Hello,

We make steel workshop equipment and want to add a welding table on castors. It is for small fabrication shops that build frames and gates and move the table from bay to bay. We expect to sell 300 a year.

The work is frames of up to 1800 x 900 mm, seldom under 300 mm, weighing up to 900 kg spread over the top while the table stands still. Our customers already own system 16 stops and clamps. These need bores of 16 H7 through 12 mm of plate, on the system's 50 mm grid or a multiple of it. The top should be flat within 0.5 mm when new and sag no more than 1 mm under the full load. Welding current of up to 400 A returns through it. The table is used indoors, and spatter, grinding dust and anti-spatter fluid fall on it and through it all day.

The welder must be able to set the top level anywhere from 880 to 920 mm high, with ordinary spanners, on a floor that is out by 5 mm under the table. At work it must stand without rolling or rocking. Empty, it is rolled slowly by one person over concrete and door strips 4 mm high, and through a 1.2 m doorway. It should therefore weigh no more than 320 kg.

The top has to ship flat, at most 120 mm deep with whatever stays fixed to it. The buyer puts the rest together with hand tools and must be able to replace what gets damaged.

Our trade is cutting, welding and machining steel. We have one portal mill that can take a top of this size, and it is busy. There is no budget for moulds or press dies.

Regards

The designer's answer:

**What the table has to carry**

1. **Standing load.** I design for 1000 kg, a little over the 900 kg asked. With 280 kg of table that is 12.6 kN: 3.1 kN a leg on four feet. An even share among three would be 4.2 kN, but with one foot clear of the floor the load lies on the diagonal, and two legs take up to 6.3 kN each.
2. **Rolling knock.** The empty table puts 687 N on each wheel. I assume 900 N sideways against one wheel, a third of the table's weight. This case, not the standing load, sizes the legs and their screws.

**A flat top that stays light**

3. **Size.** 2000 x 1000 mm leaves 100 mm at each end and 50 mm at each side of the largest frame. The outer bores lie 50 mm from the edges, so a frame 900 mm wide partly covers those along its sides and is clamped from inside.
4. **Plate on ribs.** A plain plate that sags 1 mm at 900 kg would be about 35 mm thick and weigh 550 kg, and the clamps need 12 mm. So the top is 12 mm of S355 on a welded grid of strips 80 mm deep. Plate, two 10 mm aprons and two 6 mm long ribs have I = 6.0e6 mm4. Over the 1890 mm between leg centres, 1000 kg spread evenly gives 5WL³/384EI = 0.7 mm. Strips 60 mm deep would give 1.3 mm even at 900 kg.
5. **Bore grid.** A 50 mm pitch means 800 bores on the one portal mill; 100 mm means 200. Frames over 300 mm still find several bores along each side, so I take 100 mm. The price is that tools fit only at every second place of their system.
6. **Ribs between the bores.** Clamps grip under the plate, so no bore may meet a rib. Two long ribs stand at ±200 mm and four cross ribs at ±200 and ±600 mm, midway between rows. They half-lap. The long ribs are slotted from above, so their lower edges, which are in tension, run through uncut.
7. **Bare steel.** The top carries the return current, so it is blackened and oiled, never painted.

**Legs that come off and still hold square**

8. **Bolted legs.** Welded legs would make the top over 750 mm deep to ship. Without them it is 92 mm. Each leg is a 60 x 60 x 4 tube in the corner of two aprons, its end bearing on the top, so the bolts carry no weight.
9. **Two bolts at right angles.** One M12 draws the tube against each apron and squares it both ways. At 80 Nm each pulls about 80/(0.2 x 0.012) = 33 kN. The 80 mm overlap takes the sway, which spares the buyer a set of stretchers. The bolts sit 50 and 22 mm below the top, which makes left and right legs.
10. **Backing plates.** A 4 mm wall holds little more than two M12 threads, and the top closes the tube, so a loose nut can't be held. A 10 mm tapped plate is welded behind each hole.
11. **Overhang.** The top overhangs the aprons by 15 mm. Washers and bolt head stand out 12.5 mm, so they stay under its edge. A wheel that trails outward still stands 8 mm beyond it.
12. **Corner bores.** The four corner bores open into the legs. A baffle 67 mm below the plate catches spatter, which can be sucked out through the bore. Fluid runs past its rim and out at the cut corners of the leg's cap.

**Rolling, standing and height**

13. **Levelling castors.** Braked castors still rock on their swivels, and separate feet beside castors add four more things to set. I choose a bought castor with a screw foot inside its body. The foot moves 5 mm each way from the floor. A thumbwheel runs it down, and an 18 mm spanner on its steel nut lifts the wheel clear.
14. **Height by a threaded stem.** The foot's stroke can't give 40 mm of height, so each castor hangs on an M16 stem screwed into a 20 mm cap in the leg. The range is 871 to 930 mm. At the top of it the stem still fills the cap's thread, and a turned ring shows under the locknut as a warning.
15. **Stem strength.** At full height the axle is 151 mm below the cap and trails by 38 mm: 900 x 0.151 + 687 x 0.038 = 162 Nm. On the 13.5 mm thread root that is about 670 MPa. S355 would bend, and M20 in S355 would reach 340 MPa, with no margin. So the stem is 23MnB4, hardened to a yield of 900 MPa.

**How each piece is made at 300 a year**

- Top plate: laser-cut from 15 mm plate, welded to its strips, stress-relieved and blasted. Chamfered from below, then turned over, faced to 12 mm and bored in one set-up. Welding distorts the plate, so the accurate work comes last.
- Aprons, ribs, caps, backing plates, baffles, adapter plates: laser-cut, which needs no dies. Slots have 0.6 mm of play.
- Leg tubes: sawn from stock and drilled in a jig. Caps and backing plates are tapped after welding, so the threads are true to the leg.
- Stems: turned from 24 mm hexagon bar, plug-welded soft to their plates, then hardened and tempered with them.
- Legs and adapters are powder-coated, with threads and seats masked.
- Ramps: two loose wedges 80 mm long, 100 mm wide and 4 mm high, milled from 5 mm flat bar on a small mill, down to an edge of 0.3 mm.

**Bought**

- Levelling castors: 82 mm high, wheel 50 x 24, plate 73 mm square.
- M12 x 30 bolts with plain and spring washers, M16 locknuts, M6 x 18 screws with self-locking nuts.
- Four swivelling lifting eyes, M12 with 30 mm of thread, each rated for 320 kg in any direction, with nuts and 37 mm washers.

**Order of assembly**

1. Lay the plate face down, stand the cross ribs on it, drop in the long ribs and add the aprons. Weld, relieve, machine and blacken.
2. Weld two backing plates to each baffle, then weld these and the cap into the tube. Tap and coat.
3. Bolt the four lifting eyes through the finished top, packed face up on bearers. Each goes in the second row from the side, fifth bore from the end; in the corner bores the legs would trap their nuts. Hoist the top onto trestles that leave room for legs and castors. Push each leg up into its corner against the plate and tighten its two bolts in turn.
4. Bolt a castor to each adapter, run the locknut onto the stem and screw the stem into the leg.
5. Hoist the table off the trestles, set it on its feet, level it and lock the nuts.

**Check against the brief**

The model below still has to take in the new castors, stems and leg joints; all of them hold up its release. The ramps and lifting eyes aren't in it yet either.

- Frames of 1800 x 900 mm: met, 2000 x 1000 mm; at full width the clamps go inside the frame.
- System 16 tools: met, at every second place of the grid.
- Flat within 0.5 mm: to be tested; the mill is asked for 0.3 mm.
- Sag under 1 mm: met by calculation, 0.7 mm, and under 0.1 mm more across the 890 mm between leg centres, where plate, short aprons and cross ribs have I = 8.7e6 mm4.
- 400 A return: met; across a row of bores the plate still has 840 x 12 mm of bare steel. That conducts like some 700 mm2 of copper, and a 400 A cable has about 95.
- Spatter, dust and fluid: not shown. The baffles keep spatter off the stems, but fluid from the legs drips onto the castors. The new ones need covered swivels and foot screws, and a trial in dust and fluid.
- One busy portal mill: open. 300 tops a year mean 60,000 bores, besides facing and turning over. The hours per top have to be worked out; how many can you free?
- 880 to 920 mm on a floor 5 mm out: met as drawn. The legs need 875 to 925 mm and have 871 to 930 mm; the new castors and stems must keep that range.
- 900 kg: met in the steelwork, where 1000 kg bends the top's strips to 30 MPa of their 355, and 6.3 kN on a foot 8 mm off the stem's axis puts 250 MPa of its 900 on the thread root; missed in the castors. They are nominally 250 kg units and would carry 295 kg each on four feet, or up to 590 kg on two of them if one foot is clear of the floor. Castors rated for at least 660 kg on the foot, half of 1000 kg and a 320 kg table, must replace them; being larger, they change the adapters, leg length and weight. Each lot is to be proof-loaded to 660 kg on the foot. Until the first lot passes, the rating is open.
- Standing without rocking: to be tested. The knock puts about 830 Nm on a leg joint, taken about the leg's upper end, and I estimate that it holds 1200 Nm.
- 320 kg: met as drawn, 280 kg; open with the new castors, stems and leg joints, which may add 40 kg at most. Pushing by one person is to be tested; I estimate 100 N on level concrete.
- 1.2 m doorway: met, 1016 mm with the wheels trailing sideways.
- 4 mm strips: met by calculation over the two ramps that go with the table, to be tested; missed from rest without them. On flat concrete the raised foot clears the strips by 1 mm, and a sill over 5 mm strikes it; the new castors must clear the strips too. From rest each wheel needs about 440 N to climb a bare strip, and one person can't push 880 N, so two at once need a run-up, a slanting approach or the ramps. At 1 in 20, two wheels of a 320 kg table need only 2 x 785/20 = 78.5 N more than the 114 N I estimate for it on the level, 193 N in all. Lifting two wheels onto the ramps' 0.3 mm edge takes 0.5 J, and at 0.1 m/s the table has 1.6 J.
- 120 mm shipping depth: met, 92 mm.
- Replacement: met; legs, stems and castors all come off with spanners and keys. A damaged top is replaced together with its welded frame.
- Assembly with hand tools: missed in two steps. Setting the top on trestles and the 280 kg table on the floor takes a hoist. Four swivelling lifting eyes for the bores, each rated for the whole table, go with it. Do all your customers have a hoist?

The weak spot is a dead stop while rolling. At full height a stem yields at about 1.3 kN on the wheel, and hitting a kerb at 0.5 m/s may exceed 2 kN. A stem can be replaced with its plate, but a folding leg can drop the table on a foot. Stems and leg joints, which give at about 1.3 kN too, must be strengthened until the table takes such a stop at full height with nothing bent; this adds weight. The test has to be made on the strengthened parts, since stiffer ones meet a greater force.

design.py (build123d, millimetres) builds the pieces and their assembly, and ends with product, the parts list, where each made piece names the folder of its shop programs.

FILE: design.py
"""Welding fixture table, 2000 x 1000, system 16, on four levelling castors."""
from build123d import *


# Top plate; the bores are those of welding table system 16 (16 H7, plate 12), at every second place of its grid
HEIGHT = 880
TOP_L, TOP_W, TOP_T = 2000, 1000, 12  # the face is milled after welding, flat within 0.3
PITCH, BORE = 100, 16
COLUMNS, ROWS = TOP_L // PITCH, TOP_W // PITCH
CHAMFER = 1  # on all edges and on both ends of each bore
LINE_W, LINE_DEPTH = 1, 0.5  # engraved layout lines, midway between the bores
LINES_X = [PITCH * i - TOP_L / 2 for i in range(1, COLUMNS)]
LINES_Y = [PITCH * i - TOP_W / 2 for i in range(1, ROWS)]
UNDERSIDE = HEIGHT - TOP_T

OVERHANG, FRAME_H, APRON_T = 15, 80, 10
FRAME_L, FRAME_W = TOP_L - 2 * OVERHANG, TOP_W - 2 * OVERHANG
INNER_L, INNER_W = FRAME_L - 2 * APRON_T, FRAME_W - 2 * APRON_T
RIB_T, SNIPE = 6, 10  # ribs, sniped to clear the aprons' welds
LAP_PLAY, LAP_R = 0.6, 3  # half laps with round roots: the inner flank locates, and both flanks are welded shut over their full depth
CROSS_RIBS_X, LONG_RIBS_Y = (-600, -200, 200, 600), (-200, 200)  # midway between the bores

# Legs: square tube EN 10219; the top bears on its end, and two M12 bolts at 80 Nm draw its unpainted seat into the aprons' corner
LEG, LEG_WALL, LEG_R, LEG_L = 60, 4, 8, 745
LEG_X, LEG_Y, LEG_Z = (INNER_L - LEG) / 2, (INNER_W - LEG) / 2, UNDERSIDE - LEG_L
LOW_BOLT, HIGH_BOLT = 50, 22  # under the top, in the long and the short aprons
M12, M12_PITCH, M12_AF, M12_CLEAR = 12, 1.75, 18, 14.5
BOLT_L, BOLT_HEAD = 30, 7.5
WASHER_D, WASHER_BORE, WASHER_T, SPRING_WASHER_D = 24, 13, 2.5, 21

# In the leg's head, two tapped plates back its walls; the baffle under them keeps what falls through the corner bore off the stem
LEG_INSIDE = LEG - 2 * LEG_WALL
BACKING_W, BACKING_T, BACKING_DROP = 30, 10, 5  # welded across the upper edge, just inside the tube's mouth
BACKING_L = LOW_BOLT + HIGH_BOLT - 2 * BACKING_DROP  # turned end for end, one plate serves either bolt
BAFFLE, BAFFLE_T = LEG_INSIDE - 2, 6  # liquid runs past its rim and down the walls
BAFFLE_Z = UNDERSIDE - BACKING_DROP - BACKING_L - BAFFLE_T

# In the leg's foot, a cap that is tapped for the stem; its cut corners drain the leg
CAP_T, CAP_CORNER, CAP_PLAY = 20, 10, 1  # it lies against two walls, and is tapped after welding
CAP_RECESS = 3  # for a fillet of 3 along its four sides
CAP_Z = LEG_Z + CAP_RECESS

# Castor flange: 73 square, four M6 on a square of 58
FLANGE, FLANGE_R, FLANGE_PITCH, FLANGE_T = 73, 6, 58, 4
M6, M6_CLEAR, M6_AF, M6_NUT_H = 6, 6.6, 10, 5.2
INSERT_D, INSERT_H = 9.4, 1.8  # the nuts' nylon locking collar
SCREW_L, SCREW_HEAD_D, SCREW_HEAD_H, SCREW_KEY = 18, 10, 6, 5

# Castor adapter: its M16 stem raises the table by up to 50, and then still fills the cap's thread
CASTOR_H, ADAPTER_T, RISE = 82, 6, 50
STEM_Z = CASTOR_H + ADAPTER_T
M16, M16_PITCH, M16_AF = 16, 2, 24
COLLAR_H = 10
STEM_L, STEM_CHAMFER, RUN_OUT, LOCKNUT_H = 110, 1.5, 4, 14.8
SPIGOT_D, SPIGOT_L, SPIGOT_HOLE = 17.6, 2, 18  # plug-welded from below and dressed flush; no bead lies on the collar's flats
MARK_D, MARK_W = 14.5, 3  # a ring, shallower than the thread, that comes out of the locknut at full height
MARK_TOP = CAP_Z - LOCKNUT_H - STEM_Z + RISE

# Levelling castor, a bought unit; the wheel trails toward -x
WHEEL_D, WHEEL_W, TRAIL = 50, 24, 38
AXLE_D, AXLE_HEAD_D, AXLE_HEAD_H, AXLE_KEY = 8, 13, 1.5, 5
FORK_W, FORK_ROOT_W, CHEEK_R, BOSS_D, BOSS_H = 38, 50, 16, 29, 3.5
BODY_TOP, HOOD_TOP, HOOD_R, RACE_D = 70, 68, 12, 52
SKIRT_Z, WINDOW_X, WINDOW_Z, WINDOW_TOP = 13, 10, 39, 58
FOOT_X, FOOT_D, PAD_H = 8, 38, 8
BARREL_D, RIM_Z, RIM_GROOVE = 55, 17, 1
BARREL = [(FOOT_X, 12, 51), (FOOT_X, RIM_Z, BARREL_D), (FOOT_X, 36, BARREL_D), (0, 60, 54), (0, BODY_TOP, 54)]  # x, z, diameter
THUMB_D, THUMB_H, THUMB_Z = 42, 5, 52
KINGPIN_D, KINGPIN_L, CUP_TOP = 12, 5, 40
FOOT_STROKE = 5  # each way from the floor, on an M12 screw
FOOT_NUT_Z = CUP_TOP + FOOT_STROKE  # the steel nut in the thumbwheel carries the load, and takes a spanner through the window
PLAY = 0.2

S355, S235 = "structural steel S355", "mild steel S235"
STEM_STEEL, STEM_HRC = "bolt steel 23MnB4", 33  # welded soft, then quenched and tempered with its plate like a bolt of class 10.9 (yield 900)
UP = (Align.CENTER, Align.CENTER, Align.MIN)
DOWN = (Align.CENTER, Align.CENTER, Align.MAX)
AXLE = (-TRAIL, WHEEL_D / 2)


def make_top_plate():
    """The working face lies at z = 0."""
    with BuildPart() as bore:
        with BuildSketch(Plane.XZ):
            r = BORE / 2
            Polygon((0, 0), (0, -TOP_T), (r + CHAMFER, -TOP_T), (r, CHAMFER - TOP_T), (r, -CHAMFER), (r + CHAMFER, 0), align=None)
        revolve()
    with BuildPart() as top:
        Box(TOP_L, TOP_W, TOP_T, align=DOWN)
        chamfer(top.edges().filter_by(Plane.XY), CHAMFER)
        with BuildSketch() as outline:
            Rectangle(TOP_L, TOP_W)
            chamfer(outline.vertices(), CHAMFER)
        extrude(amount=-TOP_T, mode=Mode.INTERSECT)
        for plane, places, length in ((Plane.XZ, LINES_X, TOP_W), (Plane.YZ, LINES_Y, TOP_L)):
            with BuildSketch(plane):
                with Locations([(u, 0) for u in places]):
                    Polygon((-LINE_W / 2, 0), (0, -LINE_DEPTH), (LINE_W / 2, 0), align=None)
            extrude(amount=length / 2, both=True, mode=Mode.SUBTRACT)
        with GridLocations(PITCH, PITCH, COLUMNS, ROWS):
            add(bore.part, mode=Mode.SUBTRACT)
    return top.part


def make_apron(length, bolt_x, bolt_drop):
    """Lies flat; the edge at y = 0 meets the top."""
    with BuildPart() as apron:
        with BuildSketch():
            Rectangle(length, FRAME_H, align=(Align.CENTER, Align.MAX))
            with Locations((-bolt_x, -bolt_drop), (bolt_x, -bolt_drop)):
                Circle(M12_CLEAR / 2, mode=Mode.SUBTRACT)
        extrude(amount=APRON_T / 2, both=True)
    return apron.part


def make_long_apron():
    return make_apron(FRAME_L, LEG_X, LOW_BOLT)


def make_short_apron():
    return make_apron(INNER_W, LEG_Y, HIGH_BOLT)


def make_rib(length, laps, lap_edge):
    """Lies flat; the edge at y = 0 meets the top, and the laps open at y = lap_edge."""
    with BuildPart() as rib:
        with BuildSketch() as outline:
            Rectangle(length, FRAME_H, align=(Align.CENTER, Align.MAX))
            chamfer(outline.vertices().group_by(Axis.Y)[-1], SNIPE)
            with Locations([(x + (LAP_PLAY if x > 0 else -LAP_PLAY) / 2, lap_edge) for x in laps]):
                RectangleRounded(RIB_T + LAP_PLAY, FRAME_H + 2 * LAP_R, LAP_R, mode=Mode.SUBTRACT)
        extrude(amount=RIB_T / 2, both=True)
    return rib.part


def make_long_rib():
    """Its laps open against the top, so that the lower edge, which is in tension, runs through."""
    return make_rib(INNER_L, CROSS_RIBS_X, 0)


def make_cross_rib():
    return make_rib(INNER_W, LONG_RIBS_Y, -FRAME_H)


def leg_holes(side):
    """Mouth and outward direction of a leg's two bolt holes; side is -1 for a left leg, 1 for a right one."""
    return [((0, -LEG / 2, LEG_L - LOW_BOLT), (0, -1, 0)), ((side * LEG / 2, 0, LEG_L - HIGH_BOLT), (side, 0, 0))]


def make_leg_tube(side):
    with BuildPart() as tube:
        with BuildSketch():
            RectangleRounded(LEG, LEG, LEG_R)
            offset(amount=-LEG_WALL, mode=Mode.SUBTRACT)
        extrude(amount=LEG_L)
        with Locations([Plane(mouth, z_dir=out) for mouth, out in leg_holes(side)]):
            Hole(M12_CLEAR / 2, depth=2 * LEG_WALL)
    return tube.part


def make_left_leg_tube():
    return make_leg_tube(-1)


def make_right_leg_tube():
    return make_leg_tube(1)


def make_backing_plate():
    """Lies flat, with its tapped hole at the origin and its short end toward +y."""
    with BuildPart() as plate:
        with BuildSketch():
            with Locations((0, HIGH_BOLT - BACKING_DROP)):
                Rectangle(BACKING_W, BACKING_L, align=(Align.CENTER, Align.MAX))
        extrude(amount=-BACKING_T)
        Hole(M12 / 2)
    return plate.part


def make_leg_baffle():
    with BuildPart() as baffle:
        with BuildSketch():
            RectangleRounded(BAFFLE, BAFFLE, LEG_R - LEG_WALL)
        extrude(amount=BAFFLE_T)
    return baffle.part


def make_leg_cap():
    with BuildPart() as cap:
        with BuildSketch() as outline:
            with Locations((-CAP_PLAY / 2, -CAP_PLAY / 2)):
                Rectangle(LEG_INSIDE - CAP_PLAY, LEG_INSIDE - CAP_PLAY)
            chamfer(outline.vertices(), CAP_CORNER)
        extrude(amount=CAP_T)
        Hole(M16 / 2)
    return cap.part


def flange_sketch():
    with BuildSketch() as flange:
        RectangleRounded(FLANGE, FLANGE, FLANGE_R)
        with GridLocations(FLANGE_PITCH, FLANGE_PITCH, 2, 2):
            Circle(M6_CLEAR / 2, mode=Mode.SUBTRACT)
    return flange.sketch


def make_adapter_plate():
    with BuildPart() as plate:
        extrude(flange_sketch(), ADAPTER_T)
        Hole(SPIGOT_HOLE / 2)
    return plate.part


def make_stem():
    """M16 stem, turned from hexagon bar; the collar stands on z = 0."""
    with BuildPart() as stem:
        with BuildSketch():
            RegularPolygon(M16_AF / 2, 6, major_radius=False)
        extrude(amount=COLLAR_H)
        Cylinder(M16 / 2, STEM_L, align=UP)
        chamfer(stem.edges().sort_by(Axis.Z)[-1], STEM_CHAMFER)
        Cylinder(SPIGOT_D / 2, SPIGOT_L, align=DOWN)
        with BuildSketch(Plane.XY.offset(MARK_TOP)):
            Circle(M16)
            Circle(MARK_D / 2, mode=Mode.SUBTRACT)
        extrude(amount=-MARK_W, mode=Mode.SUBTRACT)
    return stem.part


def hexagon(across_flats, height, bore=0):
    """A nut or a bolt's head, with chamfered corners."""
    with BuildPart() as part:
        Cylinder(0.6 * across_flats, height, align=UP)
        chamfer(part.edges().filter_by(GeomType.CIRCLE), 0.09 * across_flats)
        with BuildSketch():
            RegularPolygon(across_flats / 2, 6, major_radius=False)
        extrude(amount=height, mode=Mode.INTERSECT)
        if bore:
            Hole(bore / 2)
    return part.part


def make_leg_bolt():
    with BuildPart() as bolt:
        add(hexagon(M12_AF, BOLT_HEAD))
        Cylinder(M12 / 2, BOLT_L, align=DOWN)
    return bolt.part


def make_washer():
    with BuildPart() as washer:
        Cylinder(WASHER_D / 2, WASHER_T, align=UP)
        Hole(WASHER_BORE / 2)
    return washer.part


def make_spring_washer():
    """Pressed flat, as it is under the tightened bolt."""
    with BuildPart() as washer:
        Cylinder(SPRING_WASHER_D / 2, WASHER_T, arc_size=352, align=None)
        Hole(M12 / 2 + PLAY)
    return washer.part


def make_locknut():
    return hexagon(M16_AF, LOCKNUT_H, M16)


def make_castor_screw():
    with BuildPart() as screw:
        Cylinder(SCREW_HEAD_D / 2, SCREW_HEAD_H, align=UP)
        chamfer(screw.edges().sort_by(Axis.Z)[-1], 0.5)
        Cylinder(M6 / 2, SCREW_L, align=DOWN)
        with BuildSketch(Plane.XY.offset(SCREW_HEAD_H)):
            RegularPolygon(SCREW_KEY / 2, 6, major_radius=False)
        extrude(amount=-3.3, mode=Mode.SUBTRACT)
    return screw.part


def make_castor_nut():
    with BuildPart() as nut:
        add(hexagon(M6_AF, M6_NUT_H))
        Cylinder(INSERT_D / 2, M6_NUT_H + INSERT_H, align=UP)
        chamfer(nut.edges().sort_by(Axis.Z)[-1], 0.7)
        Hole(M6 / 2)
    return nut.part


# The castor's parts share one origin: on the floor, under the swivel axis.
def make_castor_plate():
    with BuildPart() as plate:
        with BuildSketch(Plane.XY.offset(CASTOR_H)):
            add(flange_sketch())
        extrude(amount=-FLANGE_T)
        with Locations((0, 0, BODY_TOP)):
            Cylinder(RACE_D / 2, CASTOR_H - BODY_TOP, align=UP)
            Cylinder(KINGPIN_D / 2, KINGPIN_L, align=DOWN)
    return plate.part


def make_castor_body():
    with BuildPart() as fork:
        with BuildSketch(Plane.XZ) as cheek:
            Polygon((-TRAIL - CHEEK_R + 1, WHEEL_D / 2 + 5), (-TRAIL, SKIRT_Z), (0, SKIRT_Z), (0, HOOD_TOP), (-TRAIL, HOOD_TOP), align=None)
            fillet(cheek.vertices().group_by(Axis.Y)[-1].sort_by(Axis.X)[0], HOOD_R)
            with Locations(AXLE):
                Circle(CHEEK_R)
        extrude(amount=FORK_ROOT_W / 2, both=True)
        with BuildSketch():  # the cheeks flare into the barrel
            with BuildLine():
                Polyline((0, FORK_ROOT_W / 2), (0, 0), (-2 * TRAIL, 0), (-2 * TRAIL, FORK_W / 2), (-TRAIL, FORK_W / 2))
                TangentArc((-TRAIL, FORK_W / 2), (0, FORK_ROOT_W / 2), tangent=(1, 0))
            make_face()
            mirror(about=Plane.XZ)
        extrude(amount=BODY_TOP, mode=Mode.INTERSECT)
        hood = fork.edges().filter_by_position(Axis.Z, WHEEL_D - CHEEK_R, BODY_TOP).filter_by_position(Axis.X, -2 * TRAIL, -1)
        fillet(hood.filter_by(Axis.Y, reverse=True).filter_by(Axis.Z, reverse=True), 2.5)
        with BuildSketch(Plane.XZ):
            with Locations(AXLE):
                Circle(BOSS_D / 2)
        extrude(amount=FORK_W / 2 + BOSS_H, both=True)
        fillet(fork.edges().group_by(Axis.Y)[0] + fork.edges().group_by(Axis.Y)[-1], 2)
    with BuildPart() as body:
        for x, z, d in BARREL:
            with BuildSketch(Plane((x, 0, z))):
                Circle(d / 2)
        loft(ruled=True)
        with BuildSketch(Plane((FOOT_X, 0, RIM_Z))):  # the groove over the skirt's rim
            Circle(BARREL_D)
            Circle(BARREL_D / 2 - RIM_GROOVE, mode=Mode.SUBTRACT)
        extrude(amount=RIM_GROOVE, mode=Mode.SUBTRACT)
        add(fork.part)
        with BuildSketch(Plane.XZ):  # room for the wheel
            with Locations(AXLE):
                Circle(WHEEL_D / 2 + 3)
        extrude(amount=WHEEL_W / 2 + PLAY, both=True, mode=Mode.SUBTRACT)
        with Locations(Plane.XZ * Pos(AXLE)):
            Hole(AXLE_D / 2)
        with BuildSketch(Plane.XZ) as window:
            with Locations((WINDOW_X, WINDOW_Z)):
                Rectangle(FLANGE, WINDOW_TOP - WINDOW_Z, align=Align.MIN)
            fillet(window.vertices(), 3)
        extrude(amount=FLANGE, both=True, mode=Mode.SUBTRACT)
        with Locations((FOOT_X, 0, 0)):  # rooms for the foot, its screw and the thumbwheel
            Cylinder(FOOT_D / 2 + PLAY, FOOT_NUT_Z, align=UP, mode=Mode.SUBTRACT)
            Cylinder(M12 / 2 + PLAY, WINDOW_TOP + FOOT_STROKE + PLAY, align=UP, mode=Mode.SUBTRACT)
        with Locations((FOOT_X, 0, FOOT_NUT_Z)):
            Cylinder(THUMB_D / 2 + 1, WINDOW_TOP - FOOT_NUT_Z, align=UP, mode=Mode.SUBTRACT)
        with Locations((0, 0, BODY_TOP)):
            Hole(KINGPIN_D / 2 + 0.05, depth=KINGPIN_L)
    return body.part


def make_castor_axle():
    with BuildPart() as axle:
        with Locations(Plane.XZ * Pos(AXLE)):
            Cylinder(AXLE_HEAD_D / 2, FORK_W + 2 * (BOSS_H + AXLE_HEAD_H))
            fillet(axle.edges().filter_by(GeomType.CIRCLE), 1)
            Cylinder(AXLE_HEAD_D, FORK_W + 2 * BOSS_H, mode=Mode.SUBTRACT)
            Cylinder(AXLE_D / 2, FORK_W + 2 * BOSS_H)
        with BuildSketch(axle.faces().sort_by(Axis.Y)[0]):
            RegularPolygon(AXLE_KEY / 2, 6, major_radius=False)
        extrude(amount=-3, mode=Mode.SUBTRACT)
    return axle.part


def make_castor_wheel():
    with BuildPart() as wheel:
        with Locations(Plane.XZ * Pos(AXLE)):
            Cylinder(WHEEL_D / 2, WHEEL_W)
            fillet(wheel.edges().filter_by(GeomType.CIRCLE), 3)
            Hole(AXLE_D / 2 + 0.05)
    return wheel.part


def make_castor_thumbwheel():
    with BuildPart() as wheel:
        with BuildSketch(Plane((FOOT_X, 0, THUMB_Z))):
            Circle(THUMB_D / 2)
            with PolarLocations(THUMB_D / 2 + 1, 12):
                Circle(3, mode=Mode.SUBTRACT)
            RegularPolygon(M12_AF / 2, 6, major_radius=False, mode=Mode.SUBTRACT)
        extrude(amount=THUMB_H)
    return wheel.part


def make_castor_foot_nut():
    with BuildPart() as nut:
        with Locations((FOOT_X, 0, FOOT_NUT_Z)):
            add(hexagon(M12_AF, WINDOW_TOP - FOOT_NUT_Z, M12))
    return nut.part


def make_castor_foot():
    with BuildPart() as foot:
        with Locations((FOOT_X, 0, PAD_H)):
            Cylinder(FOOT_D / 2, CUP_TOP - PAD_H, align=UP)
            fillet(foot.edges().sort_by(Axis.Z)[-1], 3)
            Cylinder(M12 / 2, WINDOW_TOP - PAD_H, align=UP)
    return foot.part


def make_castor_pad():
    with BuildPart() as pad:
        with Locations((FOOT_X, 0, 0)):
            Cylinder(FOOT_D / 2, PAD_H, align=UP)
        fillet(pad.edges().sort_by(Axis.Z)[0], 3)
    return pad.part


if __name__ == "__main__":
    corners = [(-1, -1), (1, 1), (1, -1), (-1, 1)]  # two left legs, then two right ones
    under = [Pos(sx * LEG_X, sy * LEG_Y) for sx, sy in corners]
    legs = [place * Pos(Z=LEG_Z) * Rot(Z=90 + 90 * sy) for place, (sx, sy) in zip(under, corners)]
    seats = [leg * Location(Plane(mouth, x_dir=Vector(0, 0, 1).cross(Vector(out)), z_dir=out)) for leg, (sx, sy) in zip(legs, corners) for mouth, out in leg_holes(-sx * sy)]
    studs = [place * spot for place in under for spot in GridLocations(FLANGE_PITCH, FLANGE_PITCH, 2, 2)]
    along, across = Pos(Z=UNDERSIDE) * Rot(X=90), Pos(Z=UNDERSIDE) * Rot(Z=90) * Rot(X=90)

    top_plate, long_apron, short_apron = make_top_plate(), make_long_apron(), make_short_apron()
    long_rib, cross_rib = make_long_rib(), make_cross_rib()
    left_tube, right_tube, leg_cap = make_left_leg_tube(), make_right_leg_tube(), make_leg_cap()
    backing_plate, leg_baffle = make_backing_plate(), make_leg_baffle()
    washer, spring_washer, leg_bolt = make_washer(), make_spring_washer(), make_leg_bolt()
    adapter_plate, stem, locknut = make_adapter_plate(), make_stem(), make_locknut()
    castor_screw, castor_nut = make_castor_screw(), make_castor_nut()
    castor_plate, castor_body, castor_axle = make_castor_plate(), make_castor_body(), make_castor_axle()
    castor_wheel, thumbwheel, foot_nut = make_castor_wheel(), make_castor_thumbwheel(), make_castor_foot_nut()
    foot, pad = make_castor_foot(), make_castor_pad()

    assembly = Compound(children=[
        Pos(Z=HEIGHT) * top_plate,  # Top plate-1
        *[Pos(Y=s * (FRAME_W - APRON_T) / 2) * along * long_apron for s in (-1, 1)],  # Long apron
        *[Pos(X=s * (FRAME_L - APRON_T) / 2) * across * short_apron for s in (-1, 1)],  # Short apron
        *[Pos(Y=y) * along * long_rib for y in LONG_RIBS_Y],  # Long rib
        *[Pos(X=x) * across * cross_rib for x in CROSS_RIBS_X],  # Cross rib
        *[leg * left_tube for leg in legs[:2]],  # Left leg tube
        *[leg * right_tube for leg in legs[2:]],  # Right leg tube
        *[leg * Pos(Z=CAP_RECESS) * leg_cap for leg in legs],  # Leg cap
        *[seat * Pos(Z=-LEG_WALL) * Rot(Z=turn) * backing_plate for seat, turn in zip(seats, 4 * (180, 0))],  # Backing plate
        *[place * Pos(Z=BAFFLE_Z) * leg_baffle for place in under],  # Leg baffle
        *[seat * Pos(Z=APRON_T) * washer for seat in seats],  # Washer
        *[seat * Pos(Z=APRON_T + WASHER_T) * spring_washer for seat in seats],  # Spring washer
        *[seat * Pos(Z=APRON_T + 2 * WASHER_T) * leg_bolt for seat in seats],  # Leg bolt
        *[place * Pos(Z=CASTOR_H) * adapter_plate for place in under],  # Adapter plate
        *[place * Pos(Z=STEM_Z) * stem for place in under],  # Stem
        *[place * Pos(Z=CAP_Z - LOCKNUT_H) * locknut for place in under],  # Locknut
        *[stud * Pos(Z=STEM_Z) * castor_screw for stud in studs],  # Castor screw
        *[stud * Pos(Z=CASTOR_H - FLANGE_T) * Rot(X=180) * castor_nut for stud in studs],  # Castor nut
        *[place * castor_plate for place in under],  # Castor plate
        *[place * castor_body for place in under],  # Castor body
        *[place * castor_axle for place in under],  # Castor axle
        *[place * castor_wheel for place in under],  # Castor wheel
        *[place * thumbwheel for place in under],  # Castor thumbwheel
        *[place * foot_nut for place in under],  # Castor foot nut
        *[place * foot for place in under],  # Castor foot
        *[place * pad for place in under],  # Castor pad
    ])

    BLACK, BLUE = "blackened steel", "#00678a paint"
    CASTOR = "levelling castor, nominal 250 kg, wheel 50 x 24, plate 73 x 73, 82 high, with a steel foot nut"
    RATED_LOAD, MASS = 9810, 280
    FOOT_LOAD = round((RATED_LOAD + 9.81 * MASS) / 2)  # with one foot clear of the floor, two legs carry it all
    KNOCK = 900
    FOUR = (1, 2, 3, 4)
    tubes = ["Left leg tube-1", "Left leg tube-2", "Right leg tube-1", "Right leg tube-2"]
    aprons = ["Long apron-1", "Long apron-2", "Short apron-1", "Short apron-2"]
    long_ribs, cross_ribs = ["Long rib-1", "Long rib-2"], [f"Cross rib-{n}" for n in FOUR]

    # MAG stitch welds, in a jig that squares the aprons; at the legs' seats they are welded from outside only. The beads aren't drawn
    joins = [["Top plate-1", strip, "weld"] for strip in aprons + long_ribs + cross_ribs]
    joins += [[a, b, "weld"] for a in aprons[:2] + long_ribs for b in aprons[2:] + cross_ribs]
    bodies, joints, couples, stops = {"table": []}, [], [], []
    order = [{"put": ["Top plate-1"]}]
    order += [{"put": strips, "from": [0, 0, -1], "travel": 100} for strips in (cross_ribs, long_ribs, aprons[2:], aprons[:2])]
    foot_turn = 360 * FOOT_STROKE / M12_PITCH
    nut_turn = 360 * (CAP_Z - LOCKNUT_H - STEM_Z - COLLAR_H - RUN_OUT) / M16_PITCH  # the thread's run-out stops the nut there
    stem_turn = 360 * STEM_L / M16_PITCH  # right out of the leg; the working heights are 871 to 930

    for n, tube, (sx, sy) in zip(FOUR, tubes, corners):
        x, y = sx * LEG_X, sy * LEG_Y
        bolts = [(2 * n - 1, [0, sy, 0]), (2 * n, [sx, 0, 0])]
        screws, nuts = ([f"Castor {kind}-{4 * n - k}" for k in range(4)] for kind in ("screw", "nut"))
        castor = [f"Castor {part}-{n}" for part in ("plate", "body", "axle", "wheel", "thumbwheel", "foot nut", "foot", "pad")]
        flange, fork, axle, wheel, thumb, hub, spindle, sole = castor
        backing = [f"Backing plate-{k}" for k, out in bolts]
        jam = [f"Locknut-{n}", f"Leg cap-{n}"]
        joins += [[tube, f"Leg cap-{n}", "weld"], [f"Adapter plate-{n}", f"Stem-{n}", "weld"]]
        joins += [[plate, other, "weld"] for plate in backing for other in (f"Leg baffle-{n}", tube)]
        joins += [[spindle, sole, "glue"], [hub, thumb, "press"]]  # no work of ours: the castor is bought with pad and thumbwheel on
        bodies |= {f"adapter {n}": [f"Adapter plate-{n}", f"Stem-{n}", flange, *screws, *nuts], f"locknut {n}": [f"Locknut-{n}"],
                   f"fork {n}": [fork, axle], f"wheel {n}": [wheel], f"thumbwheel {n}": [hub, thumb], f"foot {n}": [spindle, sole]}
        joints += [
            # The castor stays on the floor: the stem, and the foot beyond 0, lift the table instead of going down
            {"name": f"height {n}", "type": "screw", "on": "table", "moves": f"adapter {n}", "at": [x, y, CAP_Z], "axis": [0, 0, -1],
             "pitch": M16_PITCH, "range": [-nut_turn, stem_turn], "after": {f"lock {n}": nut_turn}, "comes_out": True, "holds_by": jam},
            {"name": f"lock {n}", "type": "screw", "on": f"adapter {n}", "moves": f"locknut {n}", "at": [x, y, CAP_Z], "axis": [0, 0, -1],
             "pitch": M16_PITCH, "range": [0, nut_turn]},
            {"name": f"swivel {n}", "type": "hinge", "on": f"adapter {n}", "moves": f"fork {n}", "at": [x, y, BODY_TOP], "axis": [0, 0, 1]},
            {"name": f"wheel {n}", "type": "hinge", "on": f"fork {n}", "moves": f"wheel {n}", "at": [x - TRAIL, y, WHEEL_D / 2], "axis": [0, 1, 0]},
            {"name": f"thumbwheel {n}", "type": "hinge", "on": f"fork {n}", "moves": f"thumbwheel {n}", "at": [x + FOOT_X, y, THUMB_Z],
             "axis": [0, 0, 1], "range": [-foot_turn, foot_turn], "holds_by": [hub, spindle]},
            # The foot's guide and lower stop are inside the bought castor
            {"name": f"foot {n}", "type": "slide", "on": f"fork {n}", "moves": f"foot {n}", "at": [x + FOOT_X, y, CUP_TOP],
             "axis": [0, 0, -1], "range": [-FOOT_STROKE, FOOT_STROKE]},
        ]
        couples += [{"follows": f"foot {n}", "drive": f"thumbwheel {n}", "ratio": M12_PITCH / 360, "between": [spindle, hub]}]
        stops += [{"joint": f"lock {n}", "at": 0, "between": jam}, {"joint": f"height {n}", "at": -nut_turn, "between": jam},
                  {"joint": f"foot {n}", "at": -FOOT_STROKE, "between": [spindle, hub]}]
        order += [
            {"group": f"head {n}", "steps": [{"put": [f"Leg baffle-{n}"]}, {"put": backing, "from": [0, 0, 1], "travel": 20}]},
            {"group": f"leg {n}", "steps": [
                {"put": [tube]},
                {"put": [f"@head {n}"], "from": [0, 0, 1], "travel": 90},
                {"put": [f"Leg cap-{n}"], "from": [0, 0, -1], "travel": 40}]},
            {"group": f"adapter {n}", "steps": [
                {"put": [f"Adapter plate-{n}"]},
                {"put": [f"Stem-{n}"], "from": [0, 0, 1], "travel": 20},
                {"put": castor, "from": [0, 0, -1], "travel": 30},
                {"put": screws, "from": [0, 0, 1], "travel": 30},
                {"put": nuts, "from": [0, 0, -1], "travel": 10},
                {"put": [f"Locknut-{n}"], "from": [0, 0, 1], "travel": 110}]},
            {"put": [f"@leg {n}"], "from": [0, 0, -1], "travel": 100},
            *[{"put": [f"{kind}-{k}"], "from": out, "travel": 50} for k, out in bolts for kind in ("Washer", "Spring washer", "Leg bolt")],
            {"put": [f"@adapter {n}"], "from": [0, 0, -1], "travel": 100},
        ]

    product = {
        "name": "Welding fixture table on levelling castors",
        "yearly": 300,
        "pieces": {
            "Top plate": {"folder": "top_plate", "material": S355, "finish": BLACK},
            "Long apron": {"folder": "long_apron", "material": S355, "finish": BLACK},
            "Short apron": {"folder": "short_apron", "material": S355, "finish": BLACK},
            "Long rib": {"folder": "long_rib", "material": S355, "finish": BLACK},
            "Cross rib": {"folder": "cross_rib", "material": S355, "finish": BLACK},
            "Left leg tube": {"folder": "left_leg_tube", "material": S235, "finish": BLUE},
            "Right leg tube": {"folder": "right_leg_tube", "material": S235, "finish": BLUE},
            "Backing plate": {"folder": "backing_plate", "material": S355, "finish": BLUE,
                              "threads": [{"male": False, "d": M12, "pitch": M12_PITCH, "from": [0, 0, 0], "to": [0, 0, -BACKING_T]}]},
            "Leg baffle": {"folder": "leg_baffle", "material": S355, "finish": BLUE},
            "Leg cap": {"folder": "leg_cap", "material": S355, "finish": BLUE,
                        "threads": [{"male": False, "d": M16, "pitch": M16_PITCH, "from": [0, 0, 0], "to": [0, 0, CAP_T]}]},
            "Adapter plate": {"folder": "adapter_plate", "material": S355, "finish": BLUE},
            "Stem": {"folder": "stem", "material": STEM_STEEL, "finish": BLUE,  # its thread is bare and greased
                     "threads": [{"male": True, "d": M16, "pitch": M16_PITCH, "from": [0, 0, COLLAR_H + RUN_OUT], "to": [0, 0, STEM_L]}]},
            "Leg bolt": {"bought": f"ISO4017 M12x{BOLT_L}", "finish": BLACK},
            "Washer": {"bought": "ISO7089 M12", "finish": BLACK},
            "Spring washer": {"bought": "spring washer DIN 127 B12", "material": "spring steel", "finish": BLACK},
            "Locknut": {"bought": "ISO4032 M16", "finish": BLUE},  # painted with the legs, outside only
            "Castor screw": {"bought": f"ISO4762 M6x{SCREW_L}", "finish": "zinc steel"},
            "Castor nut": {"bought": "ISO7040 M6", "finish": "zinc steel"},
            "Castor plate": {"bought": CASTOR, "material": S235, "finish": "zinc steel"},
            "Castor body": {"bought": CASTOR, "material": "aluminium A380", "finish": "#d8d8d6 paint"},
            "Castor axle": {"bought": CASTOR, "material": "steel C45", "finish": "zinc steel"},
            "Castor wheel": {"bought": CASTOR, "material": "PA6", "finish": "black plastic"},
            "Castor thumbwheel": {"bought": CASTOR, "material": "PA6-GF30", "finish": "#c0392b plastic"},
            "Castor foot nut": {"bought": CASTOR, "material": "steel C45", "finish": BLACK,
                                "threads": [{"male": False, "d": M12, "pitch": M12_PITCH, "from": [FOOT_X, 0, FOOT_NUT_Z], "to": [FOOT_X, 0, WINDOW_TOP]}]},
            "Castor foot": {"bought": CASTOR, "material": S235, "finish": BLACK,
                            "threads": [{"male": True, "d": M12, "pitch": M12_PITCH, "from": [FOOT_X, 0, CUP_TOP], "to": [FOOT_X, 0, WINDOW_TOP]}]},
            "Castor pad": {"bought": CASTOR, "material": "rubber NBR", "finish": "black rubber"},
        },
        "bodies": bodies, "joins": joins, "joints": joints, "couples": couples, "stops": stops, "order": order,
        "rolls": {"along": [1, 0, 0], "wheels": [[f"wheel {n}", f"Castor wheel-{n}"] for n in FOUR]},
        "carries": [{"on": ["Top plate-1"], "newtons": RATED_LOAD}],
        "show": [
            {"move": {f"thumbwheel {n}": -foot_turn for n in FOUR}, "seconds": 1},
            {"move": {"roll": 500}, "seconds": 1.5},
            {"move": {f"swivel {n}": 180 for n in FOUR}, "seconds": 1},
            {"move": {"roll": 0}, "seconds": 1.5},
            {"move": {f"thumbwheel {n}": 0 for n in FOUR}, "seconds": 1},
        ],
        "spec": {"size": [TOP_L, TOP_W, HEIGHT], "grams": 1000 * MASS,  # the top's size; a trailing wheel stands 8 beyond it
                 "mates": [["Top plate-1", "weld table 16", [PITCH / 2, PITCH / 2, HEIGHT], [0, 0, 1]]],
                 "work": [{"drive": "thumbwheel 1", "by": "hand", "out": "foot 1", "travel": 2 * FOOT_STROKE, "newtons": round(9.81 * MASS / 4)}],  # with a spanner on the foot nut
                 "loads": [{"on": "Top plate-1", "newtons": RATED_LOAD, "way": [0, 0, -1]},
                           {"on": "Castor foot-1", "newtons": FOOT_LOAD, "way": [0, 0, 1]},
                           {"on": "Castor wheel-1", "newtons": KNOCK, "way": [-1, 0, 0]}]},
    }
